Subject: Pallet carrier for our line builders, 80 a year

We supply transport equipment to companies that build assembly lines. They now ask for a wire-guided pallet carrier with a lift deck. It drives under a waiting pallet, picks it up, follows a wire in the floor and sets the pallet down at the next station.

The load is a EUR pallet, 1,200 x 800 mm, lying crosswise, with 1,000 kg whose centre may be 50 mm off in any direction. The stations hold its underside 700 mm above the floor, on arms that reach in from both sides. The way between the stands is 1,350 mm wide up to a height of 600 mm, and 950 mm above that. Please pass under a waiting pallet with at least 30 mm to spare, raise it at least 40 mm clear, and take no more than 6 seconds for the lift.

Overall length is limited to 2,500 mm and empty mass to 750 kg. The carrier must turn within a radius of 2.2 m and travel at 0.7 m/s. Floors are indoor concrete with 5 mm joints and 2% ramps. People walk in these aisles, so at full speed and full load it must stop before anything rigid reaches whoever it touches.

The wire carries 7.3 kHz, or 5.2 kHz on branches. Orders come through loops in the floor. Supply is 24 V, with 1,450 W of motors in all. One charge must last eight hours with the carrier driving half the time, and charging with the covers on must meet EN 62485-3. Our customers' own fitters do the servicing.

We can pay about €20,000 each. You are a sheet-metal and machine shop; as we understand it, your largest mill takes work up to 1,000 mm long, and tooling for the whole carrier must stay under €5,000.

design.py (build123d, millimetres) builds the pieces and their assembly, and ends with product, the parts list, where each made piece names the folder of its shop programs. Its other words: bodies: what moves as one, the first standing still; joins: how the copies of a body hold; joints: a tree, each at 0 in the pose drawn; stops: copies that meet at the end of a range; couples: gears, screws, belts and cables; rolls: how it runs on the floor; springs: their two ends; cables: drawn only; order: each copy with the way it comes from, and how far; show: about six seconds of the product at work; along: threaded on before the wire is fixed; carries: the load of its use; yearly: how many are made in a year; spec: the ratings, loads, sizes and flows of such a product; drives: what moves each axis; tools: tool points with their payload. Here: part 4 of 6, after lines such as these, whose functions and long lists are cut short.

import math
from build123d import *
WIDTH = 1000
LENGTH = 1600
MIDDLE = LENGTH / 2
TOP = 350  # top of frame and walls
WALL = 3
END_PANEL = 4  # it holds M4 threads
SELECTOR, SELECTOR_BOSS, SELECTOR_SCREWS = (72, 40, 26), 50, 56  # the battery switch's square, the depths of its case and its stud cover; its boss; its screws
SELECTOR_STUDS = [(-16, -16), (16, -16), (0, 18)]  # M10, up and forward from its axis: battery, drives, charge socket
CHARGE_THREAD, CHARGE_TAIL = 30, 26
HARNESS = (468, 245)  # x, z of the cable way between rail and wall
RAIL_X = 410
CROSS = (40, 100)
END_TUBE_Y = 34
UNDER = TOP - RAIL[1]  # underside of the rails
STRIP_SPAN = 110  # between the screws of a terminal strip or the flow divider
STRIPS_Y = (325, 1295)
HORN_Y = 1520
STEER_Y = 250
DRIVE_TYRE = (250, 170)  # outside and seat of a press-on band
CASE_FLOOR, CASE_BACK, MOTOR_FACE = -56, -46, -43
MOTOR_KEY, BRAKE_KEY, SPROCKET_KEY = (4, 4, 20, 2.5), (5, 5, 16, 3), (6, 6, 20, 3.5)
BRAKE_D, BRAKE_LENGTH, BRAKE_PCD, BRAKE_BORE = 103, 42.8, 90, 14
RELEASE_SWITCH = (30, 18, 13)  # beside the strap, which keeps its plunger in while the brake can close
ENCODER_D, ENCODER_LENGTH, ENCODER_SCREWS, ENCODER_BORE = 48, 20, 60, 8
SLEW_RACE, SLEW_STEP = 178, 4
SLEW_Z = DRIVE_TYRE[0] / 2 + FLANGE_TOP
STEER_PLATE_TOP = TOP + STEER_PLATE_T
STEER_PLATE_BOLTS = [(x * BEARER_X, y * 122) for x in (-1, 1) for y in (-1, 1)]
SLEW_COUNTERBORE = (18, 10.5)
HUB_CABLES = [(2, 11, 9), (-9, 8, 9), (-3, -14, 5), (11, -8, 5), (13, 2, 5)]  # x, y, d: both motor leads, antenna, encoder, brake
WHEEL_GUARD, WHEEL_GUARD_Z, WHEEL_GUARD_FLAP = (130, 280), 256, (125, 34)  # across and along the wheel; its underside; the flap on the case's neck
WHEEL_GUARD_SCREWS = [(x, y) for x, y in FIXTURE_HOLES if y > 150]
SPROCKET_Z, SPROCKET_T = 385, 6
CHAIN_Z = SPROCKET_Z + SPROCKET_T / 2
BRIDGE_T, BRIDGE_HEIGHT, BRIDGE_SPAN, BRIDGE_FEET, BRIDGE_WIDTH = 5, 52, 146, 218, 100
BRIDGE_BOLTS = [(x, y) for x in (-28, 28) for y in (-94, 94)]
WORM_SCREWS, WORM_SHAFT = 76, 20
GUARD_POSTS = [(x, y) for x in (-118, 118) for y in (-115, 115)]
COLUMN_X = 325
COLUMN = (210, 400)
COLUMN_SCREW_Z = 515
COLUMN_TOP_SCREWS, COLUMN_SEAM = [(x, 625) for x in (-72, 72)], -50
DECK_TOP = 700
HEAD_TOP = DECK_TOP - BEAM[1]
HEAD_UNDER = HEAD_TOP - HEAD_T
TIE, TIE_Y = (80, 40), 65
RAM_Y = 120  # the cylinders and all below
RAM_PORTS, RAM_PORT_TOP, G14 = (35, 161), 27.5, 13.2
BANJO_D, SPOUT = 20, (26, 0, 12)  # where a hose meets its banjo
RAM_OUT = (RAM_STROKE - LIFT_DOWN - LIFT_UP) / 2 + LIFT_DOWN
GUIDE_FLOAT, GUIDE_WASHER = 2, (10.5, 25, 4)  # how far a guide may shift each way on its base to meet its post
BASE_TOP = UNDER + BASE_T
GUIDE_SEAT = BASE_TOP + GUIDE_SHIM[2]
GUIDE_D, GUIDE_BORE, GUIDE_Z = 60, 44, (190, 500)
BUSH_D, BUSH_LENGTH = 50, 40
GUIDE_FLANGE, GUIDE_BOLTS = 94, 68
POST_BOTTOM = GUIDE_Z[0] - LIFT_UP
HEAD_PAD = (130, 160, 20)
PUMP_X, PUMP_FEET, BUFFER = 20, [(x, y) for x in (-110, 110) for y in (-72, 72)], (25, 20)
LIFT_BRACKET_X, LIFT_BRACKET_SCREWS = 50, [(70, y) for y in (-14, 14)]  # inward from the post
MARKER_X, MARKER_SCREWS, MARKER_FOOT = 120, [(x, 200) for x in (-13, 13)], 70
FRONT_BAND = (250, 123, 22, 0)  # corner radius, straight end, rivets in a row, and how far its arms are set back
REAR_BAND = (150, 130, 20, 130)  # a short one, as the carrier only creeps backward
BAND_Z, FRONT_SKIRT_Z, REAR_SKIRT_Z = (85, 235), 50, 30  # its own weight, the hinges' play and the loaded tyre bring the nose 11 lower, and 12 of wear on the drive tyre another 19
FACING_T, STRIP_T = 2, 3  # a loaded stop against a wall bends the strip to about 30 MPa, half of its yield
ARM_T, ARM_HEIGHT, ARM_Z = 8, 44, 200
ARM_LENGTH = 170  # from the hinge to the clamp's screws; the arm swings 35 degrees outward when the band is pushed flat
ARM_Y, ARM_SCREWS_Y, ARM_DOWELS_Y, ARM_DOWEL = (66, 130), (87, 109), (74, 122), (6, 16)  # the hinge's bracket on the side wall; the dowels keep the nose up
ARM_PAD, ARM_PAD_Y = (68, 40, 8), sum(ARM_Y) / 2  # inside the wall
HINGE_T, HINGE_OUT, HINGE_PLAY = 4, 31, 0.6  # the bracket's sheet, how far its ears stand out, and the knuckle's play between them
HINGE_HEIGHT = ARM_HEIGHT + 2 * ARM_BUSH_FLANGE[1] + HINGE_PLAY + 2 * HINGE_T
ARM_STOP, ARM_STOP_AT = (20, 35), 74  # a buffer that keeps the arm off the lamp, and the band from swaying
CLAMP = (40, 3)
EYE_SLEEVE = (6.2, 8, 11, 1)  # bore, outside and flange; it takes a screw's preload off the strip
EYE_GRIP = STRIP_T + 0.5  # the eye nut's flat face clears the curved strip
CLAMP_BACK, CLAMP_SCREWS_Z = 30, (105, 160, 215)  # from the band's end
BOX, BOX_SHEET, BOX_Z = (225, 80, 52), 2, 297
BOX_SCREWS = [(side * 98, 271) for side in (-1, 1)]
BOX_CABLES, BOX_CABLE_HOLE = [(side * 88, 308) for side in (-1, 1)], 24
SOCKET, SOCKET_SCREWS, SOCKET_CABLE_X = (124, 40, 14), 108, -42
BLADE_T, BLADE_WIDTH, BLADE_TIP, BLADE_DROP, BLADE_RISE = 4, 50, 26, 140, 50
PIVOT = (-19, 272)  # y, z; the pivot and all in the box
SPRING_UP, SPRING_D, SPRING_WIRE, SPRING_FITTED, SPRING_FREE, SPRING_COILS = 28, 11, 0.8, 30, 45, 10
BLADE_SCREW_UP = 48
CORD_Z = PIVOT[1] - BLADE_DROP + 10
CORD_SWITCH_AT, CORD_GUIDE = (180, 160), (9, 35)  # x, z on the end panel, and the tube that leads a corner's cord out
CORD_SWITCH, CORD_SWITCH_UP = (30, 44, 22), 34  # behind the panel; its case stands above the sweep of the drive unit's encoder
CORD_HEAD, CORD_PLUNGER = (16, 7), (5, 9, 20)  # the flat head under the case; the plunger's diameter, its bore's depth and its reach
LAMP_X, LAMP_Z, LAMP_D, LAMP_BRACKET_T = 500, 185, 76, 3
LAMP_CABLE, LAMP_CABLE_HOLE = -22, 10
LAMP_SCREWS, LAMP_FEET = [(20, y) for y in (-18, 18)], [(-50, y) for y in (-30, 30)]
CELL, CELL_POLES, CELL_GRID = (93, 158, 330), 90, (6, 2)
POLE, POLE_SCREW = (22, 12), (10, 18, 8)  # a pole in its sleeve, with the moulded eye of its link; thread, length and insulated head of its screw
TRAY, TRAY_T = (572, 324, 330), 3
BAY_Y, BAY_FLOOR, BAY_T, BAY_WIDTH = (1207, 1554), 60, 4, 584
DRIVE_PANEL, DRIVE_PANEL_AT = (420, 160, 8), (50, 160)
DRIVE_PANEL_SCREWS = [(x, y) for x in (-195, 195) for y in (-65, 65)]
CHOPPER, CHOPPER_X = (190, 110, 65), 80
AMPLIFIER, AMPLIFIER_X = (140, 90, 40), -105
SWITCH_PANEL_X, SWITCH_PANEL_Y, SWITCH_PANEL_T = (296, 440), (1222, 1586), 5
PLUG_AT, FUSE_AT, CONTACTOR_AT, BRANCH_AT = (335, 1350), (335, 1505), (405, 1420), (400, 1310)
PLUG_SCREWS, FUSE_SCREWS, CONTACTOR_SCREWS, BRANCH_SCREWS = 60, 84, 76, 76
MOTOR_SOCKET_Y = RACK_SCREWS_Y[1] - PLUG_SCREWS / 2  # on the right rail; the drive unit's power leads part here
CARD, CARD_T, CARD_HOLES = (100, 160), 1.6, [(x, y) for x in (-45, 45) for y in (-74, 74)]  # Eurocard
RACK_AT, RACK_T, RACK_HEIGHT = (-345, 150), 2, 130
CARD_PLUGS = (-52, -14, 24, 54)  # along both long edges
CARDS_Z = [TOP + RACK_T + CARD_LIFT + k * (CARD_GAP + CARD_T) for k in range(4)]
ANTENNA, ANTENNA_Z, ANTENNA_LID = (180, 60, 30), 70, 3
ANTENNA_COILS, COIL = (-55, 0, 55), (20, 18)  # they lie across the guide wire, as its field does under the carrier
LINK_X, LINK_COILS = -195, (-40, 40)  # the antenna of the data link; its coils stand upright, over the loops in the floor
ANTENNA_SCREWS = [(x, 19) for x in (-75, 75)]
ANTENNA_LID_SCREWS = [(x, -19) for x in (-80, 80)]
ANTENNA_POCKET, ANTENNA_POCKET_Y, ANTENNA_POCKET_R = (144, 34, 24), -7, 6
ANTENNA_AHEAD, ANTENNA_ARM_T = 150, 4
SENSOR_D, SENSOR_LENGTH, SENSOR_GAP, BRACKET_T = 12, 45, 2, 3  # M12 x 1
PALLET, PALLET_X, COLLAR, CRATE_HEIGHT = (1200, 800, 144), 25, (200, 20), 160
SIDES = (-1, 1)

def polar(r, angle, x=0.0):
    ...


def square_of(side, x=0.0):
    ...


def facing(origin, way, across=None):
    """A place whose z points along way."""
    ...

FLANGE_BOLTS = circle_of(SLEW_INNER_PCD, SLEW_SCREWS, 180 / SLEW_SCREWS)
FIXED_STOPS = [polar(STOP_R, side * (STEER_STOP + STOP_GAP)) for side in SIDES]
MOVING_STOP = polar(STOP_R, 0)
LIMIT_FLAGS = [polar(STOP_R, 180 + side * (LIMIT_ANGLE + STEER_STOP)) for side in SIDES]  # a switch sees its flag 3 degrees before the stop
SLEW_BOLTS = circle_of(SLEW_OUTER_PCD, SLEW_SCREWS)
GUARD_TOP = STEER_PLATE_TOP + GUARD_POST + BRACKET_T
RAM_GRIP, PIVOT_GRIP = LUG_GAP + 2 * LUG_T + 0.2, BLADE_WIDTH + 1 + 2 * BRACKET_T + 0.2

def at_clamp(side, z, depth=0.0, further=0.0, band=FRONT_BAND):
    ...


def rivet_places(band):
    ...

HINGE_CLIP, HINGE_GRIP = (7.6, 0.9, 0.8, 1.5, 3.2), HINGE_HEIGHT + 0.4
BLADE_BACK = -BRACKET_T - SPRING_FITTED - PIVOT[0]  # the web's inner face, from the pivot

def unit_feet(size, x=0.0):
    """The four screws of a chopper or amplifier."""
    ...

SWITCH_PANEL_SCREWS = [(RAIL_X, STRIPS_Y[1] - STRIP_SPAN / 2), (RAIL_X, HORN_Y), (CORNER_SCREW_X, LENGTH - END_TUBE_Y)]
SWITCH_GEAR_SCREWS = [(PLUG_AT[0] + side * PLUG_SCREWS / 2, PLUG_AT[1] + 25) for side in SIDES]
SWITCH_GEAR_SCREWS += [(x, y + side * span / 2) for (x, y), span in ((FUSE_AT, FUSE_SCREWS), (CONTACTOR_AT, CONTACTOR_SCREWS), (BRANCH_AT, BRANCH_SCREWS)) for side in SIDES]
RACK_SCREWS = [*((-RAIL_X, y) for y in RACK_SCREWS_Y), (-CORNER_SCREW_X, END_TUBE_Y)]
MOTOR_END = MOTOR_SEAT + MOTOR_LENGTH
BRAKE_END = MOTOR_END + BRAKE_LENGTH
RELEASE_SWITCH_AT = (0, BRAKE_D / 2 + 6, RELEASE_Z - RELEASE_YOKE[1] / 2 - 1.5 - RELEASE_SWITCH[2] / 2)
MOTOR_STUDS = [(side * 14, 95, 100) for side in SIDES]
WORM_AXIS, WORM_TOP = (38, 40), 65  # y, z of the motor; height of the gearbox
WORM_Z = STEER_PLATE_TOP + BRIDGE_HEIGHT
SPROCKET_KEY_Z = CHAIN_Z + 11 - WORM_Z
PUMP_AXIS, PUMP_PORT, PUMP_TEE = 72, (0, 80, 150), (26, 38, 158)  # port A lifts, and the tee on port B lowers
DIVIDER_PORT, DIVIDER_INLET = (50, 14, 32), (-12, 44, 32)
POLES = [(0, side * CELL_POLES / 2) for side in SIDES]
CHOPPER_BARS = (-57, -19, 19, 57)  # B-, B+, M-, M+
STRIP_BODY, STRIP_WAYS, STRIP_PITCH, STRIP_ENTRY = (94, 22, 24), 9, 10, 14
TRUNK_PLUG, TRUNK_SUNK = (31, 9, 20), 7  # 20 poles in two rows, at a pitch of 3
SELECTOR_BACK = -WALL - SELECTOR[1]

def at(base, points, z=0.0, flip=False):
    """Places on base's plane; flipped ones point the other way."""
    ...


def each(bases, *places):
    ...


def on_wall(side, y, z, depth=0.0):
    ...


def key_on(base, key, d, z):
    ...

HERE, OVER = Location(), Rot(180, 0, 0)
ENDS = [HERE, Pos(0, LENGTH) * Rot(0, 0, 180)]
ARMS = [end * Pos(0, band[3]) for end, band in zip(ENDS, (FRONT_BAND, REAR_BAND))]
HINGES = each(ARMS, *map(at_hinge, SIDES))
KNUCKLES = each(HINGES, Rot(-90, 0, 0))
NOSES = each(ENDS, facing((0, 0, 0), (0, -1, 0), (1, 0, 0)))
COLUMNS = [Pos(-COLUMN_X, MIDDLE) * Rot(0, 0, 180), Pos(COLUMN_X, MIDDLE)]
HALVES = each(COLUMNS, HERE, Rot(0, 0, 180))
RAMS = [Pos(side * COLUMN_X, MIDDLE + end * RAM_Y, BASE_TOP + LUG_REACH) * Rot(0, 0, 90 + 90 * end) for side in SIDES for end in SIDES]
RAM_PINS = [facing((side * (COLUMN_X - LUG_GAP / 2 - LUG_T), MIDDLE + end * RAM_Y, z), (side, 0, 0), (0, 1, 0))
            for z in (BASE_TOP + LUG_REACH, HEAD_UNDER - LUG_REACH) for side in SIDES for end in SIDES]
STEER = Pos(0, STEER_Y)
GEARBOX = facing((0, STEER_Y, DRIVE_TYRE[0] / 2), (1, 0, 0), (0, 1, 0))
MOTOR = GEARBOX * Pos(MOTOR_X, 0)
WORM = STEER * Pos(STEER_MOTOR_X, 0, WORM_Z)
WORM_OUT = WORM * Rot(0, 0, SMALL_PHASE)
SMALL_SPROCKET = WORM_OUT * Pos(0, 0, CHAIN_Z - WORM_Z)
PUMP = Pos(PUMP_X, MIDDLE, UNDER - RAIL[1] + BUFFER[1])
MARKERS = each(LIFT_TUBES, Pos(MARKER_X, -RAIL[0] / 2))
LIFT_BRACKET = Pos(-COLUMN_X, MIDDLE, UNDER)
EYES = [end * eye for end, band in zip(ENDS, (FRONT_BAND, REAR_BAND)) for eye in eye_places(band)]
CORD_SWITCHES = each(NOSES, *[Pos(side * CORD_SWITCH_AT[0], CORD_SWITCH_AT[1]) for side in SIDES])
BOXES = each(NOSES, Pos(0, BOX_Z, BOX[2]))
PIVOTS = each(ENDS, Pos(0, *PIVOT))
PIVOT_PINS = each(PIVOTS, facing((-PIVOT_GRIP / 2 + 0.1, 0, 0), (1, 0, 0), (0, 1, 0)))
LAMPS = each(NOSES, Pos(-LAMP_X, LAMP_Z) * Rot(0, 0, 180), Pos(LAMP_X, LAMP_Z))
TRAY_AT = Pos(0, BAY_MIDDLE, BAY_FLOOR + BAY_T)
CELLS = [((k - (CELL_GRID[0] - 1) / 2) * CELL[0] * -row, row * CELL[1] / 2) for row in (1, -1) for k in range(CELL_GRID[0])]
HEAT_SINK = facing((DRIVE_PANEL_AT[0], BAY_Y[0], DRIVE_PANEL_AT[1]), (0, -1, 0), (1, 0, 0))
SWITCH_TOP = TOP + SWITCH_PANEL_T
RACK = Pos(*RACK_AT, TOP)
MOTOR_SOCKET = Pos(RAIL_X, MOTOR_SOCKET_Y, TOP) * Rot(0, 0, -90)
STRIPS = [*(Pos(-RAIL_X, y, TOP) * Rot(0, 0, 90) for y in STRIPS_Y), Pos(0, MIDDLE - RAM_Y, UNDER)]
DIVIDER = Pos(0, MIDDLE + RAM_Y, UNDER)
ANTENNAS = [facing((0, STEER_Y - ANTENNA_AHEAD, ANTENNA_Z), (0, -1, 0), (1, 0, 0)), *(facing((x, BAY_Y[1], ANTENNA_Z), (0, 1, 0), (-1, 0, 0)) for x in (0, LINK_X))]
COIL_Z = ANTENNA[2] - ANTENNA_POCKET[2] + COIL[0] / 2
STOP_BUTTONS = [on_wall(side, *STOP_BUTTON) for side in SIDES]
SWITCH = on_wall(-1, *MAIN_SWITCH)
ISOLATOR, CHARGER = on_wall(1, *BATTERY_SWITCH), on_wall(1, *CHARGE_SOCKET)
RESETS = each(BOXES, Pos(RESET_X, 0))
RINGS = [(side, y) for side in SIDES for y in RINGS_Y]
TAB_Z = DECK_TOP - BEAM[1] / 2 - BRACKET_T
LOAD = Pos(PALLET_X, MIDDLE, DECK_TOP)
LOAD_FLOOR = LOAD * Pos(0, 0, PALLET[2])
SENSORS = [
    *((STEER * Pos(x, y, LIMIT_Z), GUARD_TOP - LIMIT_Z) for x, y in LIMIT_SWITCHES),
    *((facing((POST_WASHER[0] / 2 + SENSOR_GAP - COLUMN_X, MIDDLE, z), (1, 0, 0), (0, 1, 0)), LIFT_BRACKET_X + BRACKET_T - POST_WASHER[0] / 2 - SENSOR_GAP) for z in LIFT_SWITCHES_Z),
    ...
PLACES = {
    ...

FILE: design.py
    "Wheel guard nut": at(GEARBOX, WHEEL_GUARD_SCREWS, CASE_BACK + BRACKET_T),
    "Wheel guard screw": at(GEARBOX, WHEEL_GUARD_SCREWS, CASE_FLOOR, True),
    # steering
    "Steering plate": [STEER * Pos(0, 0, TOP)],
    "Steering plate bolt": at(STEER, STEER_PLATE_BOLTS, STEER_PLATE_TOP),
    "Slewing outer ring": [STEER * Pos(0, 0, SLEW_Z + SLEW_STEP)],
    "Slewing inner ring": [STEER * Pos(0, 0, SLEW_Z)],
    "Ring screw": at(STEER, SLEW_BOLTS, STEER_PLATE_TOP - SLEW_COUNTERBORE[1]),
    "Steering hub": [STEER * Pos(0, 0, SLEW_Z)],
    "Large sprocket": [STEER * Pos(0, 0, SPROCKET_Z)],
    "Hub screw": at(STEER, FLANGE_BOLTS, SPROCKET_Z + SPROCKET_T),
    "Fixed stop": at(STEER, FIXED_STOPS, STEER_PLATE_TOP),
    "Moving stop": at(STEER, [MOVING_STOP], SPROCKET_Z, True),
    "Stop nut": at(STEER, [MOVING_STOP], SPROCKET_Z + SPROCKET_T),
    "Limit flag": at(STEER, LIMIT_FLAGS, SPROCKET_Z + SPROCKET_T),
    "Motor bridge": [WORM * Pos(0, 0, -BRIDGE_HEIGHT)],
    "Bridge bolt": at(WORM, BRIDGE_BOLTS, BRIDGE_T - BRIDGE_HEIGHT),
    "Steering motor": [WORM],
    "Steering shaft": [WORM_OUT],
    "Tachogenerator": [WORM * facing((195, *WORM_AXIS), (1, 0, 0))],
    "Potentiometer": [WORM * Pos(0, 0, WORM_TOP)],
    "Worm screw": at(WORM, square_of(WORM_SCREWS), -BRIDGE_T, True),
    "Small sprocket": [SMALL_SPROCKET],
    "Sprocket key": [key_on(WORM_OUT, SPROCKET_KEY, WORM_SHAFT, SPROCKET_KEY_Z)],
    "Set screw": [SMALL_SPROCKET * facing((22.5, 0, 14), (1, 0, 0))],
    "Chain": [STEER * Pos(0, 0, CHAIN_Z)],
    "Guard post": at(STEER, GUARD_POSTS, STEER_PLATE_TOP),
    "Chain guard": [STEER * Pos(0, 0, GUARD_TOP)],
    "Guard grommet": [STEER * Pos(0, 0, GUARD_TOP)],
    "Guard screw": at(STEER, GUARD_POSTS, GUARD_TOP),
    # lift
    "Guide tube": each(COLUMNS, Pos(0, 0, GUIDE_Z[0])),
    "Guide flange": each(COLUMNS, Pos(0, 0, GUIDE_SEAT)),
    "Guide bush": each(COLUMNS, Pos(0, 0, GUIDE_Z[0] + 1), Pos(0, 0, GUIDE_Z[1] - BUSH_LENGTH - 1)),
    "Guide shim": [place for half in HALVES for place in at(half, square_of(GUIDE_BOLTS)[1::2], BASE_TOP)],
    "Guide washer": [place for column in COLUMNS for place in at(column, square_of(GUIDE_BOLTS), UNDER, True)],
    "Guide screw": [place for column in COLUMNS for place in at(column, square_of(GUIDE_BOLTS), UNDER - GUIDE_WASHER[2], True)],
    "Ram barrel": RAMS,
    "Ram rod": each(RAMS, Pos(0, 0, RAM_OUT)),
    "Holding valve": each(RAMS, facing((0, RAM_PORT_TOP, RAM_PORTS[0]), (0, 1, 0), (0, 0, -1))),
    "Banjo": [ram * facing((0, RAM_PORT_TOP, RAM_PORTS[1]), (0, 1, 0), (side, 0, 0)) for ram, side in zip(RAMS[::2], SIDES)],
    "Twin banjo": [ram * facing((0, RAM_PORT_TOP, RAM_PORTS[1]), (0, 1, 0), (-side, 0, 0)) for ram, side in zip(RAMS[1::2], SIDES)],
    "Ram pin": RAM_PINS,
    "Ram circlip": each(RAM_PINS, Pos(0, 0, RAM_GRIP)),
    "Power pack": [PUMP],
    "Buffer": at(PUMP, PUMP_FEET, -BUFFER[1]),
    "Flow divider": [DIVIDER],
    "Pump screw": at(PUMP, PUMP_FEET, 5),
    "Unit screw": [*(place for base in (DIVIDER, *STRIPS) for place in at(base, [(side * STRIP_SPAN / 2, 0) for side in SIDES], 6)), Pos(-RAIL_X, HORN_Y, TOP + 6)],
    "Lift bracket": [LIFT_BRACKET],
    "Bracket screw": at(LIFT_BRACKET, LIFT_BRACKET_SCREWS, -BRACKET_T, True),
    "Marker bracket": MARKERS,
    "Marker screw": each(MARKERS, *[facing((x, -BRACKET_T, z), (0, -1, 0)) for x, z in MARKER_SCREWS]),
    "Deck beam": each(COLUMNS, Pos(0, 0, DECK_TOP)),
    "Deck head": each(COLUMNS, Pos(0, 0, HEAD_TOP)),
    "Deck tie": [Pos(0, MIDDLE + side * TIE_Y, DECK_TOP - TIE[1] / 2) for side in SIDES],
    "Sensor tab": [Pos(0, MIDDLE, TAB_Z)],
    "Post socket": each(COLUMNS, Pos(0, 0, HEAD_UNDER)),
    "Head pad": each(COLUMNS, Pos(0, 0, HEAD_UNDER - HEAD_PAD[2])),
    "Post": each(COLUMNS, Pos(0, 0, POST_BOTTOM)),
    "Post screw": each(COLUMNS, Pos(0, 0, HEAD_TOP)),
    "Post washer": each(COLUMNS, Pos(0, 0, POST_BOTTOM) * OVER),
    "Column cover": COLUMNS,
    "Column back": COLUMNS,
    "Column screw": each(HALVES, facing((0, -COLUMN[1] / 2, COLUMN_SCREW_Z), (0, -1, 0))),
    "Column top screw": each(HALVES, *[facing((x, -COLUMN[1] / 2, z), (0, -1, 0)) for x, z in COLUMN_TOP_SCREWS]),
    # bumpers
    "Front strip": ENDS[:1],
    "Front facing": ENDS[:1],
    "Rear strip": ENDS[1:],
    "Rear facing": ENDS[1:],
    "Front rivet": rivet_places(FRONT_BAND),
    "Rear rivet": each(ENDS[1:], *rivet_places(REAR_BAND)),
    "Right arm": HINGES[1::2],
    "Left arm": HINGES[::2],
    "Arm knuckle": KNUCKLES,
    "Arm bush": each(KNUCKLES, Pos(0, 0, ARM_HEIGHT / 2), OVER * Pos(0, 0, ARM_HEIGHT / 2)),
    "Arm stop": each(ARMS, *[at_clamp(side, ARM_Z, FACING_T + STRIP_T + ARM_T, ARM_LENGTH - ARM_STOP_AT) * OVER for side in SIDES]),
    "Arm bracket": each(ARMS, *[facing((side * WIDTH / 2, ARM_PAD_Y, ARM_Z), (side, 0, 0), (0, 0, -side)) for side in SIDES]),
    "Arm dowel": each(ARMS, *[on_wall(side, y, ARM_Z, ARM_DOWEL[1] - HINGE_T) for side in SIDES for y in ARM_DOWELS_Y]),
    "Arm pin": each(KNUCKLES, OVER * Pos(0, 0, -HINGE_HEIGHT / 2)),
    "Arm circlip": each(KNUCKLES, OVER * Pos(0, 0, HINGE_GRIP - HINGE_HEIGHT / 2)),
    "Clamp sleeve": each(ARMS, *[at_clamp(side, z, FACING_T + STRIP_T) for side in SIDES for z in CLAMP_SCREWS_Z]),
    "Arm screw": each(ARMS, *[on_wall(side, y, ARM_Z, -HINGE_T) for side in SIDES for y in ARM_SCREWS_Y]),
    "Band clamp": each(ARMS, *[at_clamp(side, sum(BAND_Z) / 2, FACING_T) for side in SIDES]),
    "Clamp screw": each(ARMS, *[at_clamp(side, z, FACING_T - CLAMP[1]) for side in SIDES for z in CLAMP_SCREWS_Z]),
    "Eye nut": each(EYES, Pos(0, 0, -FACING_T - EYE_GRIP) * OVER),
    "Eye sleeve": each(EYES, Pos(0, 0, -FACING_T)),
    "Eye screw": each(EYES, Pos(0, 0, EYE_SLEEVE[3] - FACING_T)),
    "Cord switch": CORD_SWITCHES,
    "Cord plunger": CORD_SWITCHES,
    "Cord switch nut": CORD_SWITCHES,
    "Switch box": BOXES,
    "Box standoff": [place for nose in NOSES for place in at(nose, BOX_SCREWS)],
    "Box screw": [*(place for nose in NOSES for place in at(nose, BOX_SCREWS, BOX[2])), *each(NOSES, Pos(0, PIVOT[1] + BLADE_SCREW_UP, BRACKET_T))],
    "Pendant socket": BOXES,
    "Pendant insert": BOXES,
    "Socket nut": each(BOXES, *[Pos(side * SOCKET_SCREWS / 2, 0, -BOX_SHEET) * OVER for side in SIDES]),
    "Socket screw": each(BOXES, *[Pos(side * SOCKET_SCREWS / 2, 0, 4) for side in SIDES]),
    "Reset body": RESETS,
    "Reset head": RESETS,
    "Reset nut": each(RESETS, Pos(0, 0, -BOX_SHEET) * OVER),
    "Blade bracket": each(ENDS, Pos(0, 0, PIVOT[1])),
    "Spring post": each(NOSES, Pos(0, PIVOT[1] + SPRING_UP, BRACKET_T)),
    "Blade spring": each(NOSES, Pos(0, PIVOT[1] + SPRING_UP, BRACKET_T)),
    "Blade": PIVOTS,
    "Pivot pin": PIVOT_PINS,
    "Pivot circlip": each(PIVOT_PINS, OVER, Pos(0, 0, PIVOT_GRIP)),
    "Tube grommet": [place for nose in NOSES for place in at(nose, BOX_CABLES, CROSS[0] / 2 - END_TUBE_Y)],
    "Panel grommet": [place for nose in NOSES for place in at(nose, BOX_CABLES)],
    "Lamp grommet": each(LAMPS, Pos(LAMP_CABLE, 0)),
    "Lamp bracket": LAMPS,
    "Lamp base": each(LAMPS, Pos(0, 0, LAMP_BRACKET_T)),
    "Lamp lens": each(LAMPS, Pos(0, 0, LAMP_BRACKET_T)),
    "Lamp bulb": each(LAMPS, Pos(0, 0, LAMP_BRACKET_T)),
    "Lamp screw": [place for lamp in LAMPS for place in at(lamp, LAMP_SCREWS, 0, True)],
    "Lamp foot screw": [place for lamp in LAMPS for place in at(lamp, LAMP_FEET, LAMP_BRACKET_T)],
    # battery and electrics
    "Battery tray": [TRAY_AT],
    "Tray side": [TRAY_AT * facing((0, side * (TRAY[1] - TRAY_T) / 2, TRAY_T), (0, -1, 0), (1, 0, 0)) for side in SIDES],
    "Cell": at(TRAY_AT, CELLS, TRAY_T),
    "Pole screw": [place for cell in at(TRAY_AT, CELLS, TRAY_T) for place in at(cell, POLES, CELL[2] + POLE[1])],
    "Drive panel": [HEAT_SINK],
    "Drive panel screw": at(HEAT_SINK, DRIVE_PANEL_SCREWS, DRIVE_PANEL[2]),
    "Chopper": at(HEAT_SINK, [(CHOPPER_X, 0)], DRIVE_PANEL[2]),
    "Steering amplifier": at(HEAT_SINK, [(AMPLIFIER_X, 0)], DRIVE_PANEL[2]),
    "Driver screw": at(HEAT_SINK, unit_feet(CHOPPER, CHOPPER_X) + unit_feet(AMPLIFIER, AMPLIFIER_X), DRIVE_PANEL[2] + 6),
    "Switch panel": [Pos(SWITCH_PANEL_X[0], SWITCH_PANEL_Y[0], TOP)],
    "Switch panel screw": at(HERE, SWITCH_PANEL_SCREWS, SWITCH_TOP),
    "Battery socket": [Pos(PLUG_AT[0], PLUG_AT[1] + 25, SWITCH_TOP)],
    "Battery plug": [Pos(PLUG_AT[0], PLUG_AT[1] + 25, SWITCH_TOP)],
    "Main fuse": [Pos(*FUSE_AT, SWITCH_TOP)],
    "Main contactor": [Pos(*CONTACTOR_AT, SWITCH_TOP)],
    "Branch fuses": [Pos(*BRANCH_AT, SWITCH_TOP)],
    "Switch gear screw": at(HERE, SWITCH_GEAR_SCREWS, SWITCH_TOP + 4),
    "Motor socket": [MOTOR_SOCKET],
    "Motor plug": [MOTOR_SOCKET],
    "Motor socket screw": at(MOTOR_SOCKET, [(side * PLUG_SCREWS / 2, 0) for side in SIDES], 4),
    "Card rack": [RACK],
    "Rack screw": at(HERE, RACK_SCREWS, TOP + RACK_T),
    "Card foot": at(RACK, CARD_HOLES),
    "Card spacer": [place for z in CARDS_Z[:-1] for place in at(RACK, CARD_HOLES, z + CARD_T - TOP)],
    "Card screw": at(RACK, CARD_HOLES, CARDS_Z[-1] + CARD_T - TOP),
    "Stop card": [Pos(*RACK_AT, CARDS_Z[0])],
    "Guidance card": [Pos(*RACK_AT, CARDS_Z[1])],
    "Processor card": [Pos(*RACK_AT, CARDS_Z[2])],
    "Link card": [Pos(*RACK_AT, CARDS_Z[3])],
    "Terminal strip": STRIPS,
    "Trunk plug": each(STRIPS, Pos(0, 0, STRIP_BODY[2] - TRUNK_SUNK)),
    "Horn": [Pos(-RAIL_X, HORN_Y, TOP)],
    "Antenna housing": ANTENNAS,
    "Antenna coil": [*each(ANTENNAS[:2], *[facing((x, ANTENNA_POCKET_Y, COIL_Z), (1, 0, 0), (0, 1, 0)) for x in ANTENNA_COILS]),
                     *each(ANTENNAS[2:], *[facing((x, ANTENNA_POCKET_Y, COIL_Z), (0, 1, 0), (1, 0, 0)) for x in LINK_COILS])],
    "Antenna lid": each(ANTENNAS, Pos(0, 0, ANTENNA[2])),
    "Lid screw": [place for antenna in ANTENNAS for place in at(antenna, ANTENNA_LID_SCREWS, ANTENNA[2] + ANTENNA_LID)],
    "Antenna screw": [place for antenna in ANTENNAS for place in at(antenna, ANTENNA_SCREWS, ANTENNA[2] + ANTENNA_LID)],
    "Antenna nut": [place for antenna, t in zip(ANTENNAS, (ANTENNA_ARM_T, BAY_T, BAY_T)) for place in at(antenna, ANTENNA_SCREWS, -t, True)],
    "Proximity switch": [place for place, _ in SENSORS[:8]],
    "Marker sensor": [place for place, _ in SENSORS[8:10]],
    "Pallet sensor": [place for place, _ in SENSORS[10:]],
    "Sensor nut": [place * Pos(0, 0, back) for place, back in SENSORS],
    "Stop button body": STOP_BUTTONS,
    "Stop button head": STOP_BUTTONS,
    "Stop button nut": each(STOP_BUTTONS, Pos(0, 0, -WALL) * OVER),
    "Stop button contacts": STOP_BUTTONS,
    "Main switch body": [SWITCH],
    "Main switch knob": [SWITCH],
    "Main switch nut": [SWITCH * Pos(0, 0, -WALL) * OVER],
    "Main switch contacts": [SWITCH],
    "Battery switch body": [ISOLATOR],
    "Battery switch knob": [ISOLATOR],
    "Battery switch screw": at(ISOLATOR, square_of(SELECTOR_SCREWS)),
    "Battery switch contacts": [ISOLATOR],
    "Charge socket": [CHARGER],
    "Charge socket nut": [CHARGER * Pos(0, 0, -WALL) * OVER],
    "Harness ring": [on_wall(side, y, HARNESS[1], WALL) * OVER for side, y in RINGS],
    "Harness screw": [on_wall(side, y, HARNESS[1]) for side, y in RINGS],
    # the load
    "Pallet": [LOAD],
    "Collar": [LOAD_FLOOR],
    "Collar corner": [LOAD_FLOOR * Pos(x * PALLET[0] / 2, y * PALLET[1] / 2) * Rot(0, 0, 90 * k) for k, (x, y) in enumerate(((-1, -1), (1, -1), (1, 1), (-1, 1)))],
    "Collar strap": [LOAD_FLOOR * Rot(0, 0, turn) * Pos(-PALLET[0] / 2, 0) for turn in (0, 180)],
    "Insulator": [LOAD_FLOOR * Pos(-385, 130)],
    "Crate": [LOAD_FLOOR * Pos(275, 20)],
    "Pipe casting": [LOAD_FLOOR * Pos(275, 20, CRATE_HEIGHT + 200) * Rot(90, 0, 0)],
    "Flange stack": [LOAD_FLOOR * Pos(-130, 0, 230) * Rot(0, 90, 0)],
}


def placed(name, piece):
    return [place * piece for place in PLACES[name]]


# Wiring, hoses and cords; the bundles are tied at each ring and grommet

def cable(d, finish, *way):
    """A cable from corner to corner, bent at four diameters. A body's name stands before the corners that move with it."""
    body, bodies, corners = "chassis", [], []
    for item in way:
        if isinstance(item, str):
            body = item
        else:
            bodies.append(body)
            corners.append(Vector(item))
    legs = [b - a for a, b in zip(corners, corners[1:])]
    cuts = [0, *(4 * d * math.tan(math.radians(a.get_angle(b)) / 2) for a, b in zip(legs, legs[1:])), 0]
    rooms = [1, *(min(1, (leg.length - 1) / max(a + b, 1)) for leg, a, b in zip(legs, cuts, cuts[1:])), 1]
    cuts = [cut * min(a, b) for cut, a, b in zip(cuts, rooms, rooms[1:])]
    point = lambda k, leg, shift: [bodies[k], [round(v, 2) for v in corners[k] + leg.normalized() * shift], [round(v, 4) for v in leg.normalized()]]
    points = [p for k, leg in enumerate(legs) for p in (point(k, leg, cuts[k]), point(k + 1, leg, -cuts[k + 1]))]
    return {"d": d, "finish": finish, "through": [p for p, before in zip(points, [None, *points]) if p != before]}


def spot(place, *point):
    return tuple((place * Pos(*point)).position)


def lane(side, y, k):
    """The k-th place of the harness in the rings and rib holes: nine round its outside, and four for thin cables within."""
    x, z = polar(11, 40 * k) if k < 9 else polar(3.5, 90 * k)
    return (side * (HARNESS[0] + x), y, HARNESS[1] + z)


def entry(strip, k, side, reach):
    """The last two corners of a cable that ends in a terminal strip."""
    return [spot(STRIPS[strip], k * STRIP_PITCH, side * out, STRIP_ENTRY) for out in (reach, STRIP_BODY[1] / 2 - 2)]


def trunk(strip, reach):
    """The last two corners of a trunk, down into its plug."""
    return [spot(STRIPS[strip], 0, 0, STRIP_BODY[2] - TRUNK_SUNK + TRUNK_PLUG[2] + up) for up in (reach, 0)]


def rise(strip, k, place):
    """From the left harness up to a strip on the rail."""
    return [lane(-1, STRIPS_Y[strip] + k * STRIP_PITCH, place), *entry(strip, k, 1, 48)]


def plug(card, side, k, reach):
    """The last two corners of a cable that ends in a plug on a card's long edge."""
    return [(RACK_AT[0] + side * out, RACK_AT[1] + CARD_PLUGS[k], CARDS_Z[card] + CARD_T + 4) for out in (CARD[0] / 2 + reach, CARD[0] / 2 - 2)]


def descend(card, k, place):
    """From a card down into the left harness."""
    return [*plug(card, -1, k, 54 + 8 * card)[::-1], lane(-1, RACK_AT[1] + CARD_PLUGS[k], place)]


def on_guard(d):
    return WHEEL_GUARD_Z + BRACKET_T + d / 2 + 0.5


def hub(k, top):
    """Along the wheel guard, and up through the cable bush and the hollow steering hub."""
    x, y, d = HUB_CABLES[k]
    return [(x, STEER_Y + y, on_guard(d)), (x, STEER_Y + y, SLEW_Z), "chassis", (x, STEER_Y + y, top)]


def release_lead(reach, up):
    """A corner ahead of the brake's release switch."""
    return spot(PLACES["Release switch"][0] * Pos(*RELEASE_SWITCH_AT), -RELEASE_SWITCH[0] / 2 - reach, up, 0)


def bar(k, up, reach):
    """The last two corners of a cable that ends on a bar of the chopper."""
    return [spot(HEAT_SINK, CHOPPER_X + CHOPPER_BARS[k], up, DRIVE_PANEL[2] + CHOPPER[2] + 5 + out) for out in (reach, 0)]


def selector(k, reach):
    """The last two corners of a cable that ends on a stud of the battery switch."""
    x, y = SELECTOR_STUDS[k]
    return [spot(ISOLATOR, x, y + math.copysign(out, y), SELECTOR_BACK - 8) for out in (reach, 5)]


def amplifier(x, reach):
    return [spot(HEAT_SINK, AMPLIFIER_X + x, 25, DRIVE_PANEL[2] + AMPLIFIER[2] + 12 + out) for out in (reach, 0)]


def tail(k, reach):
    """The first two corners of a proximity switch's cable."""
    return [spot(SENSORS[k][0], 0, 0, SENSOR_LENGTH + out) for out in (0, reach)]


def pole(k, outer, shift=(0, 0, 6)):
    x, y = CELLS[k]
    return spot(TRAY_AT, x + shift[0], y + math.copysign(CELL_POLES / 2, y) * (1 if outer else -1) + shift[1], TRAY_T + CELL[2] + shift[2])


def cell_link(k):
    way = (Vector(CELLS[k + 1]) - Vector(CELLS[k])).normalized() * POLE[0] / 2
    return cable(10, BLACK_WIRE, pole(k, k % 2 == 0, (way.X, way.Y, 6)), pole(k + 1, k % 2 == 0, (-way.X, -way.Y, 6)))


def end_cables(k):
    """From the switch box through the end tube, and from the lamps and the cord switches, to the terminal strip at that end."""
    here, back = lambda *p: spot(ENDS[k], *p), lambda y: spot(ENDS[k], 0, y, 0)[1]
    hole_x, hole_z = BOX_CABLES[1]
    case_z = CORD_SWITCH_AT[1] + CORD_SWITCH_UP
    over = case_z + CORD_SWITCH[1] / 2 + 12  # between the cord switches and the end tube
    lamp = lambda side: [(side * (LAMP_X + LAMP_CABLE), back(y), LAMP_Z) for y in (-LAMP_BRACKET_T, 28)]
    ways = ({0: -3, 1: -2, 2: -1, 3: 0, 4: 1, 9: 2, 10: 3, 11: -4}, {0: 4, 1: 3, 2: 2, 3: 1, 4: 0, 9: -1, 10: -2, 11: -3})[k]  # the socket of each place in the harness
    home = lambda y, z, n: [(-HARNESS[0], back(y), z), lane(-1, back(100), n), *rise(k, ways[n], n)]
    gland = lambda switch, out: (switch.position.X - CORD_SWITCH[0] / 2 - out, back(END_PANEL + CORD_SWITCH[2] / 2), case_z)
    far, near = sorted(CORD_SWITCHES[2 * k:2 * k + 2], key=lambda switch: -switch.position.X)
    return [
        cable(4, GREY_WIRE, *tail(4 + 2 * k, 18), here(-hole_x, 36, hole_z), *home(36, hole_z, 0)),
        cable(4, GREY_WIRE, *tail(5 + 2 * k, 18), here(hole_x, 30, hole_z + 3), *home(30, hole_z + 3, 9)),
        cable(5, GREY_WIRE, spot(BOXES[k], SOCKET_CABLE_X, -6, 0), spot(BOXES[k], SOCKET_CABLE_X, -6, -20), here(-hole_x, -24, hole_z - 4), here(-hole_x, 42, hole_z - 4), *home(42, hole_z - 4, 1)),
        cable(4, GREY_WIRE, spot(RESETS[k], 0, 0, -13), spot(RESETS[k], 0, 0, -25), here(hole_x, -10, hole_z), here(hole_x, 34, hole_z), *home(34, hole_z - 12, 2)),
        cable(4, GREY_WIRE, *lamp(-1), *home(28, LAMP_Z, 3)[1:]),
        cable(4, GREY_WIRE, *lamp(1), (430, back(17), LAMP_Z), (370, back(17), over), *home(17, over, 4)),
        cable(4, GREY_WIRE, gland(near, 0), gland(near, 180), *home(24, case_z + 14, 10)),
        cable(4, GREY_WIRE, gland(far, 0), gland(far, 30), (90, back(12), over), (-400, back(12), over), *home(12, over - 8, 11)),
    ]


def hose(k):
    """From a cylinder's valve to its section of the flow divider."""
    side, end = SIDES[k // 2], SIDES[k % 2]
    x, y, z = spot(PLACES["Holding valve"][k], *SPOUT)
    port = spot(DIVIDER, side * (DIVIDER_PORT[0] - 3), end * DIVIDER_PORT[1], DIVIDER_PORT[2])
    past_pack = [(side * 236, y, port[2]), (side * 236, MIDDLE + 70, port[2])] if end < 0 else []
    return cable(10, BLACK_WIRE, (x, y, z), (x, y, port[2]), *past_pack, (side * 180, *port[1:]), port)


def rod_hoses(k):
    """From the tee on the power pack to the rod ends of one column's cylinders."""
    front, rear, (x, y, z) = PLACES["Banjo"][k], PLACES["Twin banjo"][k], PUMP_TEE
    spout = lambda banjo, out: spot(banjo, out, *SPOUT[1:])
    tee, inner = spot(PUMP, SIDES[k] * x, y, z), spout(rear, -SPOUT[0] - 45)
    return [cable(10, BLACK_WIRE, tee, (SIDES[k] * 150, *tee[1:]), (*inner[:2], tee[2]), inner, spout(rear, -SPOUT[0])),
            cable(10, BLACK_WIRE, spout(rear, SPOUT[0]), spout(rear, SPOUT[0] + 45), spout(front, SPOUT[0] + 45), spout(front, SPOUT[0]))]


RED_WIRE, BLACK_WIRE, GREY_WIRE, ZINC_PIPE = "red rubber", "black rubber", "grey plastic", "zinc steel"
STOP_CARD, GUIDANCE_CARD, PROCESSOR_CARD, LINK_CARD = range(4)
FRONT_STRIP, REAR_STRIP, MIDDLE_STRIP = range(3)
SOCKET_AT, FUSE, CONTACTOR, BRANCH = (PLACES[name][0] for name in ("Battery socket", "Main fuse", "Main contactor", "Branch fuses"))
PALLET_LOOP_X = 70 - COLUMN_X

CABLES = [
    # battery, plug, fuse, battery switch, charge socket, contactor, chopper; the cells' links are insulated, with moulded eyes
    *(cell_link(k) for k in range(len(CELLS) - 1)),
    *(cable(9, finish, pole(k, False, (POLE[0] / 2, 0, 6)), pole(k, False, (42, 0, 6)), pole(k, False, (42, 0, up)), spot(SOCKET_AT, x, -120, up + 43), spot(SOCKET_AT, x, -120, 13), spot(SOCKET_AT, x, -75, 13))
      for finish, k, x, up in ((RED_WIRE, len(CELLS) - 1, -10, 70), (BLACK_WIRE, 0, 10, 90))),
    cable(9, RED_WIRE, spot(SOCKET_AT, -10, 25, 13), spot(SOCKET_AT, -10, 45, 13), spot(FUSE, 0, -55, 35), spot(FUSE, 0, -30, 35)),
    cable(9, RED_WIRE, spot(FUSE, 5, 25, 37), spot(FUSE, 122, 25, 37), lane(1, FUSE_AT[1] + 25, 5), lane(1, 1400, 5), *selector(0, 116)),
    cable(9, RED_WIRE, *selector(1, 96)[::-1], lane(1, 1380, 3), lane(1, 1508, 3), spot(CONTACTOR, 56, 88, 78), spot(CONTACTOR, 0, 88, 78), spot(CONTACTOR, 0, 21, 78)),
    cable(9, RED_WIRE, *selector(2, 40)[::-1], *(spot(CHARGER, 0, -back, -36) for back in (35, CHARGE_TAIL / 2))),
    cable(9, BLACK_WIRE, *(spot(CHARGER, 0, 0, -deep) for deep in (43, 100)), (300, 1085, 145), *bar(0, -15, 44)),
    cable(9, RED_WIRE, spot(CONTACTOR, 0, -21, 78), spot(CONTACTOR, 0, -55, 78), (457, 1300, SWITCH_TOP + 78), lane(1, 1300, 5), lane(1, 1114, 5), *bar(1, 36, 50)),
    cable(9, BLACK_WIRE, spot(SOCKET_AT, 10, 25, 13), spot(SOCKET_AT, 10, 65, 13), spot(SOCKET_AT, 10, 65, 116), (466, 1340, SWITCH_TOP + 116), lane(1, 1340, 7), lane(1, 1114, 7), *bar(0, 36, 64)),
    # traction motor, pump, steering motor. The drive unit's five cables, of torsion grade and the signal ones screened, slide free in the guard's grommet
    # and lie in loops under the hood; 600 and more lie between the cable bush and their first tie, so that 90 degrees of steering twist them by under 150 a metre
    *(cable(9, finish, "drive unit", spot(MOTOR, *stud), spot(MOTOR, stud[0], on_guard(9) - DRIVE_TYRE[0] / 2, stud[2]), *hub(k, 476 + 12 * k), (-40 - 14 * k, 90, 476 + 12 * k),
            (130 + 14 * k, 50 - 12 * k, 476 + 12 * k), spot(MOTOR_SOCKET, x, -112, 126 + 12 * k), spot(MOTOR_SOCKET, x, -112, 13), spot(MOTOR_SOCKET, x, -75, 13))
      for k, (finish, stud, x) in enumerate(zip((RED_WIRE, BLACK_WIRE), MOTOR_STUDS, (-10, 10)))),
    *(cable(9, finish, spot(MOTOR_SOCKET, x, 25, 13), spot(MOTOR_SOCKET, x, 55, 13), lane(1, MOTOR_SOCKET_Y - x, n), lane(1, 1102, n), *bar(3 - k, 20 - 14 * k, 40))
      for k, (finish, x, n) in enumerate(((RED_WIRE, -10, 5), (BLACK_WIRE, 10, 7)))),

    cable(7, RED_WIRE, spot(CONTACTOR, -5, -16, 76), spot(CONTACTOR, -40, -16, 76), spot(BRANCH, -35, 20, 33), spot(BRANCH, -5, 20, 33)),
    cable(7, RED_WIRE, spot(BRANCH, 16, -20, 33), spot(BRANCH, 57, -20, 33), lane(1, BRANCH_AT[1] - 20, 0), lane(1, 1122, 0), (479, 1080, 200), spot(PUMP, 135, 280, 30), spot(PUMP, 135, 220, 145), spot(PUMP, 135, 25, 145)),
    cable(7, BLACK_WIRE, *bar(0, -30, 110)[::-1], spot(PUMP, 105, 220, 145), spot(PUMP, 105, 25, 145)),
    cable(4, RED_WIRE, spot(BRANCH, -11, -25, 33), spot(BRANCH, -11, -45, 33), spot(BRANCH, 70, -45, 33), lane(1, BRANCH_AT[1] - 45, 2), lane(1, 1088, 2), (470, 1072, 150), (-40, 1072, 150), *amplifier(15, 50)),
    cable(4, BLACK_WIRE, *bar(0, 0, 20)[::-1], *amplifier(25, 38)),
    cable(7, BLACK_WIRE, *amplifier(0, 45)[::-1], (0, 1104, 228), lane(1, 1104, 0), lane(1, STEER_Y + WORM_AXIS[0], 0), spot(WORM, 248, WORM_AXIS[0], -40), spot(WORM, 170, WORM_AXIS[0], -40),
          spot(WORM, 170, WORM_AXIS[0], WORM_AXIS[1] - 38)),
    # control supply, contactor coil, main switch, horn
    cable(4, RED_WIRE, spot(FUSE, 0, 35, 18), spot(FUSE, 0, 60, 18), (-340, FUSE_AT[1] + 60, SWITCH_TOP + 18), *entry(REAR_STRIP, 2, -1, 70)),
    cable(4, BLACK_WIRE, spot(SOCKET_AT, 19, 25, 8), spot(SOCKET_AT, 19, 45, 8), spot(SOCKET_AT, 32, 100, 10), spot(SOCKET_AT, 32, 210, 12), (-316, PLUG_AT[1] + 235, SWITCH_TOP + 12), *entry(REAR_STRIP, 0, -1, 94)),
    cable(5, GREY_WIRE, spot(CONTACTOR, 20, 29, 26), spot(CONTACTOR, 20, 155, 26), (-328, CONTACTOR_AT[1] + 155, SWITCH_TOP + 26), *entry(REAR_STRIP, 1, -1, 82)),
    cable(5, GREY_WIRE, spot(SWITCH, 15, 13, -40), *entry(REAR_STRIP, -4, 1, 44)),
    cable(4, GREY_WIRE, spot(PLACES["Horn"][0], 0, -85, 14), spot(PLACES["Horn"][0], 0, -120, 14), spot(PLACES["Horn"][0], 48, -120, 14), *entry(REAR_STRIP, 4, -1, 48)),
    # trunks from the cards
    cable(8, GREY_WIRE, *plug(STOP_CARD, -1, 3, 60)[::-1], (-455, 290, 440), *trunk(FRONT_STRIP, 53)),
    cable(8, GREY_WIRE, *descend(STOP_CARD, 0, 8), lane(-1, 1350, 8), (-460, 1350, 440), *trunk(REAR_STRIP, 53)),
    cable(7, GREY_WIRE, *descend(PROCESSOR_CARD, 2, 7), lane(-1, 615, 7), (-330, 615, UNDER - 16), (-250, 615, UNDER + STRIP_ENTRY), (-90, 630, 328), *trunk(MIDDLE_STRIP, 41)),
    cable(7, GREY_WIRE, *descend(GUIDANCE_CARD, 2, 6), lane(-1, 1100, 6), *amplifier(-35, 49)),
    cable(4, GREY_WIRE, *amplifier(37, 32)[::-1], *(spot(HEAT_SINK, CHOPPER_X - 73, -20, DRIVE_PANEL[2] + CHOPPER[2] + out) for out in (24, 0))),
    *(cable(2, GREY_WIRE, *plug(card, 1, k, 16)[::-1], *plug(other, 1, k, 16))
      for card, other, k in ((STOP_CARD, PROCESSOR_CARD, 0), (GUIDANCE_CARD, PROCESSOR_CARD, 3), (LINK_CARD, PROCESSOR_CARD, 1))),
    # drive unit and steering
    cable(5, GREY_WIRE, "drive unit", spot(ANTENNAS[0], 0, ANTENNA_POCKET_Y + COIL[1] / 2, COIL_Z), spot(ANTENNAS[0], 0, on_guard(5) - ANTENNA_Z, COIL_Z), *hub(2, 504),
          (40, 350, 504), (-210, 350, 484), (-240, RACK_AT[1] + CARD_PLUGS[2], 484), *plug(GUIDANCE_CARD, 1, 2, 45)),
    cable(5, GREY_WIRE, spot(ANTENNAS[1], 0, ANTENNA_POCKET_Y + COIL[1] / 2, COIL_Z), spot(ANTENNAS[1], 0, 130, COIL_Z), spot(ANTENNAS[1], 460, 130, COIL_Z),
          lane(-1, LENGTH - 100, 5), *descend(GUIDANCE_CARD, 0, 5)[::-1]),
    *(cable(2, GREY_WIRE, body, *(spot(antenna, x, ANTENNA_POCKET_Y, COIL_Z) for x in (left + COIL[1] / 2, right - COIL[1] / 2)))
      for body, antenna, coils in zip(("drive unit", "chassis", "chassis"), ANTENNAS, (ANTENNA_COILS, ANTENNA_COILS, LINK_COILS)) for left, right in zip(coils, coils[1:])),
    cable(5, GREY_WIRE, *(spot(ANTENNAS[2], x, ANTENNA_POCKET_Y - 5, COIL_Z) for x in (LINK_COILS[0] + COIL[1] / 2, 0)), spot(ANTENNAS[2], 0, 122, COIL_Z), spot(ANTENNAS[2], 466 + LINK_X, 122, COIL_Z),
          lane(-1, LENGTH - 100, 12), *descend(LINK_CARD, 3, 12)[::-1]),
    cable(5, GREY_WIRE, "drive unit", *(spot(MOTOR, -out, 0, BRAKE_END + 10) for out in (ENCODER_D / 2, 80)), (130, STEER_Y + 70, on_guard(5)), *hub(3, 494),
          (60, 362, 494), (-225, 362, 494), (-262, RACK_AT[1] + CARD_PLUGS[2], 494), *plug(PROCESSOR_CARD, 1, 2, 29)),
    # the brake's lead has six cores: two for its coil, by the release switch's terminals, and two for each stop channel
    cable(3, GREY_WIRE, "drive unit", *(spot(MOTOR, out, 0, MOTOR_END + RELEASE_SWITCH_AT[2]) for out in (-BRAKE_D / 2, -RELEASE_SWITCH[0] / 2 - 52)), release_lead(52, -3), release_lead(0, -3)),
    cable(5, GREY_WIRE, "drive unit", release_lead(0, 4), release_lead(60, 4), (120, STEER_Y + 85, on_guard(5)), *hub(4, 482),
          (80, 374, 482), (-330, 374, 476), (-355, STRIPS_Y[0] - STRIP_PITCH, 450), *entry(FRONT_STRIP, -1, -1, 50)),
    *(cable(4, GREY_WIRE, *tail(k, 22), (-360, STRIPS_Y[0] + n * STRIP_PITCH, 466), *entry(FRONT_STRIP, n, -1, 50)) for k, n in ((0, 0), (1, -3))),
    cable(4, GREY_WIRE, spot(WORM, -18, 0, WORM_TOP + 15), spot(WORM, -60, 0, WORM_TOP + 15), (-250, RACK_AT[1] + CARD_PLUGS[1], WORM_Z + WORM_TOP + 15), *plug(GUIDANCE_CARD, 1, 1, 45)),
    cable(4, GREY_WIRE, spot(WORM, 214, WORM_AXIS[0] - 19, WORM_AXIS[1]), spot(WORM, 214, RACK_AT[1] + CARD_PLUGS[0] - STEER_Y, WORM_AXIS[1]),
          (-220, RACK_AT[1] + CARD_PLUGS[0], WORM_Z + WORM_AXIS[1]), *plug(GUIDANCE_CARD, 1, 1, 45)),
    # stop buttons, bumper switches, pendant sockets, lamps
    cable(5, GREY_WIRE, *(spot(STOP_BUTTONS[0], 0, -y, -36) for y in (15, 68)), *entry(FRONT_STRIP, 4, 1, 48)),
    cable(5, GREY_WIRE, *(spot(STOP_BUTTONS[1], 0, y, -36) for y in (15, 48)), (450, 385, 428), (-300, 385, 428), *entry(FRONT_STRIP, 4, -1, 50)),
    *end_cables(0), *end_cables(1),
    # lift
    *(cable(4, GREY_WIRE, *tail(k, out), (out - 236, MIDDLE - 50, UNDER + 12), (out - 236, MIDDLE - RAM_Y + reach, UNDER + STRIP_ENTRY), *entry(MIDDLE_STRIP, n, 1, reach))
      for k, out, n, reach in ((2, 26, -3, 36), (3, 17, -4, 30))),
    cable(4, GREY_WIRE, *tail(8, 177), *entry(MIDDLE_STRIP, 4, -1, 56)),
    cable(4, GREY_WIRE, *tail(9, 38), (-70, MIDDLE + 176, 125), (-70, MIDDLE - 170, 125), (-70, MIDDLE - 170, UNDER + STRIP_ENTRY), *entry(MIDDLE_STRIP, -2, -1, 50)),
    cable(4, GREY_WIRE, spot(PUMP, 0, -35, 148), spot(PUMP, 0, -80, 148), *entry(MIDDLE_STRIP, 2, 1, 40)),
    cable(4, GREY_WIRE, spot(PUMP, 120, -25, 145), spot(PUMP, 120, -80, 145), *entry(MIDDLE_STRIP, 4, 1, 40)),
    cable(4, GREY_WIRE, "deck", *tail(10, 22), (-185, MIDDLE, 630), (-185, MIDDLE, 682), (-226, MIDDLE, 682), (-226, MIDDLE, 625), (PALLET_LOOP_X, MIDDLE, 590), (PALLET_LOOP_X, MIDDLE - 130, 560),
          "chassis", (PALLET_LOOP_X, MIDDLE - 20, 400), (PALLET_LOOP_X, MIDDLE - 20, 310), (-200, MIDDLE - 76, 300), (-120, MIDDLE - 76, UNDER + STRIP_ENTRY), *entry(MIDDLE_STRIP, -2, 1, 44)),
    cable(10, BLACK_WIRE, spot(PUMP, *PUMP_PORT), spot(PUMP, 0, 260, PUMP_PORT[2]), spot(PUMP, -130, 260, PUMP_PORT[2] - 20), spot(DIVIDER, PUMP_X - 130, *DIVIDER_INLET[1:]), spot(DIVIDER, *DIVIDER_INLET)),
    *(hose(k) for k in range(len(RAMS))),
    *rod_hoses(0), *rod_hoses(1),
    *(cable(4, ZINC_PIPE, *(spot(ram, 0, RAM_PORT_TOP + SPOUT[2], z - side * BANJO_D / 2) for z, side in zip(RAM_PORTS, SIDES))) for ram in RAMS),  # pilot pipes
    # each middle cord is crimped to a pull of 2.5 N, which draws its bumper's middle in by 16 and holds the blade against its spring until the bumper is touched
    *(cable(1, "steel", body, spot(pivot, 0, BLADE_BACK - BLADE_T, CORD_Z - PIVOT[1]), "chassis", spot(eye, 0, 0, -FACING_T - EYE_GRIP - 32))
      for body, pivot, eye in zip(("front blade", "rear blade"), PIVOTS, EYES[::3])),
    # each corner cord is crimped to 8 N; a push on the corner or the flank, which tightens the middle cord, slackens this one
    *(cable(2, "steel", spot(switch, 0, 0, CORD_PLUNGER[2]), spot(switch, 0, 0, CORD_GUIDE[1] + 5), spot(eye, 0, 0, -FACING_T - EYE_GRIP - 32))
      for switch, eye in zip(CORD_SWITCHES, [*EYES[1:3], *EYES[4:]])),
]

# What the product is made of, and how it goes together

S235, DC01, C45, SHEET_ALLOY = "mild steel S235", "steel DC01", "steel C45", "aluminium 5052-H32"
DARK, LIGHT, GREY, ZINC, BLACKENED = "#1e1e20 paint", "#dededa paint", "#55585c paint", "zinc steel", "blackened steel"
COARSE = {3: 0.5, 4: 0.7, 5: 0.8, 6: 1, 8: 1.25, 10: 1.5, 12: 1.75, 16: 2}
LOAD_BAND = "polyurethane press-on tyre 200 x 80, seat 140, 900 kg"
DRIVE_BAND = "polyurethane press-on tyre 250 x 80, seat 170, 1200 kg"
BEARING_6306 = "sealed ball bearing 6306-2RS, 30 x 72 x 19"
BEARING_30207 = "single-row tapered roller bearing 30207"
BEARING_30206 = "single-row tapered roller bearing 30206"
TRACTION_MOTOR = "permanent-magnet DC motor 24 V 800 W, 1800 rpm, 4.2 N m, with an oil seal and a second shaft end"
BRAKE = "spring-applied brake 12 N m, 24 V, bore 14, 103 x 42.8, with a latching hand release and its monitoring switch, 2 NC"
ENCODER = "hollow-shaft pulse encoder, 100 pulses a turn, 24 V, bore 8"
SLEWING_RING = "sealed slewing ring, crossed roller bearing 115 x 240 x 32, static 135 kN"
STEERING_MOTOR = "worm gear motor 24 V 150 W, 100:1, 30 rpm, 29 N m, with tachogenerator and multi-turn potentiometer (3 turns)"
CYLINDER = "double-acting hydraulic cylinder 25/16 x 110, eye ends for 16 mm pins, 180 bar"
PENDANT_SOCKET = "16-pole panel socket with a locking bar, for the hand pendant"
RESET_BUTTON = "mushroom push button 16 mm, 1 NO, 24 V"
SLACK_SWITCH = "slack-cord switch with an M12x1 neck and a cord guide, 4 N, two contacts that are closed while the cord pulls, 24 V"
LAMP = "flashing signal lamp 24 V 5 W, ribbed dome 76"
BATTERY_PLUG = "two-pole keyed battery connector 120 A with a pull handle"
STOP_UNIT = "latching emergency stop mushroom 40, for a 22 mm hole, 2 NC, 24 V"
MAIN_SWITCH_UNIT = "rotary main switch 22 mm, 2 poles, 24 V 10 A"
TERMINAL_STRIP = "plug-in distribution strip, 24 V 5 A, with a keyed 20-pole trunk plug and 18 keyed six-pole sockets"
MOTOR_PLUG = "two-pole keyed power connector 120 A, grey key"
BATTERY_SWITCH_UNIT = "sealed battery changeover switch 1-0-2, 24 V 150 A, 72 x 72, with three M10 studs under a cover and four M5 inserts"
CHARGE_UNIT = "two-pole charging socket with an M30x1.5 neck, 24 V 50 A, with a cap"
PALLET_COLLAR = "folding pallet collar 1200 x 800 x 200"


def made(folder, material, finish):
    return {"folder": folder, "material": material, "finish": finish}


def bought(name, material, finish, grams, *threads):
    return {"bought": name, "material": material, "finish": finish, "grams": grams} | ({"threads": list(threads)} if threads else {})


def prop(*words):
    return bought(*words) | {"prop": True}


def male(d, start, end, pitch=None):
    return {"male": True, "d": d, "pitch": pitch or COARSE[d], "from": [0, 0, start], "to": [0, 0, end]}


def tapped(d, points, start, end, pitch=None):
    return [{"male": False, "d": d, "pitch": pitch or COARSE[d], "from": [x, y, start], "to": [x, y, end]} for x, y in points]


def key(size):
    width, height, length, _ = size
    return bought(f"parallel key DIN 6885 A {width} x {height} x {length}", "steel C45", "steel", round(width * height * length * 0.0074, 1))


def spacer_post(d, flats, length, stud):
    return bought(f"brass spacer post M{d} x {length}, stud {stud} long, hexagon {flats}", "brass", "brass", round(flats * flats * length * 0.0074, 1),
                  male(d, 0, -stud), *tapped(d, [(0, 0)], length, length - 2 * d - 1))


def rubber_grommet(hole, wall, bore, skirt=0):
    name = f"rubber grommet for a {hole} mm hole, {hole} x {bore}, {wall} mm panel" + (f", with a {skirt} mm sleeve" if skirt else "")
    return bought(name, "rubber EPDM", "black rubber", round((hole ** 2 - bore ** 2) * (wall + skirt + 6) / 1000, 1))


SPRINGY = {"flexible": True}
SENSOR_THREAD = male(SENSOR_D, 0, SENSOR_LENGTH - 5, 1)


def copies(*names):
    """A name stands for all its copies, and (name, 1, 2) for some."""
    some = [(name, *range(1, len(PLACES[name]) + 1)) if isinstance(name, str) else name for name in names]
    return [f"{name}-{k}" for name, *numbers in some for k in numbers]


def pairs(how, first, second, share=None):
    """Joins each copy of first to the copy of second in whose share it falls."""
    a, b = copies(first), copies(second)
    return [[name, b[share[k] - 1 if share else k * len(b) // len(a)], how] for k, name in enumerate(a)]


def across(how, first, second):
    return [[a, b, how] for a in copies(first) for b in copies(second)]


def put(way, travel, *names):
    step = {"put": [c for name in names for c in ([name] if name[0] == "@" else copies(name))]}
    return step | ({"from": [round(v, 4) for v in way], "travel": travel} if way else {})


def first(*names):
    return put(None, 0, *names)


def fit(name, travel=40, numbers=None, way=1):
    """Steps that bring the copies of a piece in along their own axis, those of one direction together."""
    steps = {}
    for k in numbers or range(1, len(PLACES[name]) + 1):
        axis = Plane(PLACES[name][k - 1]).z_dir * way
        steps.setdefault(tuple(round(v, 4) + 0 for v in axis), []).append(k)
    return [put(axis, travel, (name, *numbers)) for axis, numbers in steps.items()]


def lay_key(name):
    return put(Plane(PLACES[name][0]).x_dir, 30, name)


def group(name, *steps):
    return {"group": name, "steps": [s for step in steps for s in (step if isinstance(step, list) else [step])]}


def share(name, k, parts=2):
    """The k-th share of a piece's copies."""
    count = len(PLACES[name]) // parts
    return (name, *range((k - 1) * count + 1, k * count + 1))


def fit_share(name, k, parts=2, travel=40, way=1):
    return fit(name, travel, share(name, k, parts)[1:], way)


ABOVE, BELOW, LEFT, RIGHT, FRONT, REAR = (0, 0, 1), (0, 0, -1), (-1, 0, 0), (1, 0, 0), (0, -1, 0), (0, 1, 0)
OUTWARD, INWARD = {1: LEFT, 2: RIGHT}, {1: RIGHT, 2: LEFT}
AHEAD = {1: FRONT, 2: REAR}


def load_wheel_steps(k):
    out, within = OUTWARD[k], INWARD[k]
    rings = lambda n: (("Load bearing outer ring", n), ("Load bearing inner ring", n))
    return [
        group(f"load wheel {k}", first(("Load hub", k)), put(out, 90, ("Load band", k), ("Load tyre", k)), put(within, 60, *rings(2 * k - 1)), put(within, 40, ("Bore circlip", 2 * k - 1)),
              put(out, 80, ("Inner spacer", k)), put(out, 60, *rings(2 * k)), put(out, 40, ("Bore circlip", 2 * k)), put(within, 30, ("Outer spacer", 2 * k - 1)), put(out, 30, ("Outer spacer", 2 * k))),
        group(f"fork {k}", first(("Fork plate", k)), put(BELOW, 30, share("Fork cheek", k)), put(BELOW, 200, f"@load wheel {k}"), put(out, 140, ("Load axle", k)),
              put(out, 30, ("Keeper", k)) | {"path": [[0, 0, 10], [30 * out[0], 0, 0]]}, fit_share("Keeper screw", k)),
        put(BELOW, 300, f"@fork {k}"),
    ]


def guide_steps(k):
    return [group(f"guide {k}", first(("Guide tube", k)), put(BELOW, 100, ("Guide flange", k)), put(BELOW, 50, ("Guide bush", 2 * k - 1)), put(ABOVE, 50, ("Guide bush", 2 * k))),
            put(ABOVE, 200, f"@guide {k}")]


def ram_steps(k):
    return [group(f"ram {k}", first(("Ram barrel", k), ("Ram rod", k)), fit("Holding valve", 20, [k]), fit(("Twin banjo", "Banjo")[k % 2], 20, [(k + 1) // 2])), put(ABOVE, 100, f"@ram {k}")]


def side_plate_steps(k):
    return [group(f"side plate {k}", first(("Side plate", k)), put(ABOVE, 20, ("Shroud", 2 * k - 1))), put(OUTWARD[k], 250, f"@side plate {k}")]


COILS_IN = {1: ("Antenna coil", 1, 2, 3), 2: ("Antenna coil", 4, 5, 6), 3: ("Antenna coil", 7, 8)}


def antenna_steps(k):
    out = AHEAD[min(k, 2)]
    return [group(f"antenna {k}", first(("Antenna housing", k)), put(out, 40, COILS_IN[k]), fit_share("Antenna lid", k, 3), fit_share("Lid screw", k, 3)),
            put(out, 50, f"@antenna {k}"), *fit_share("Antenna screw", k, 3, 50)]


def sensor_steps(name, numbers, nuts):
    return [*fit(name, 40, numbers), *fit("Sensor nut", 45, nuts)]


def arm_steps(k, side, out):
    n = 2 * k - 2 + side
    return [group(f"arm {n}", first((("Left arm", "Right arm")[side - 1], k)), put(AHEAD[3 - k], 30, ("Arm knuckle", n)), fit_share("Arm bush", n, 4), fit_share("Arm stop", n, 4)),
            put(out, 60, f"@arm {n}")]
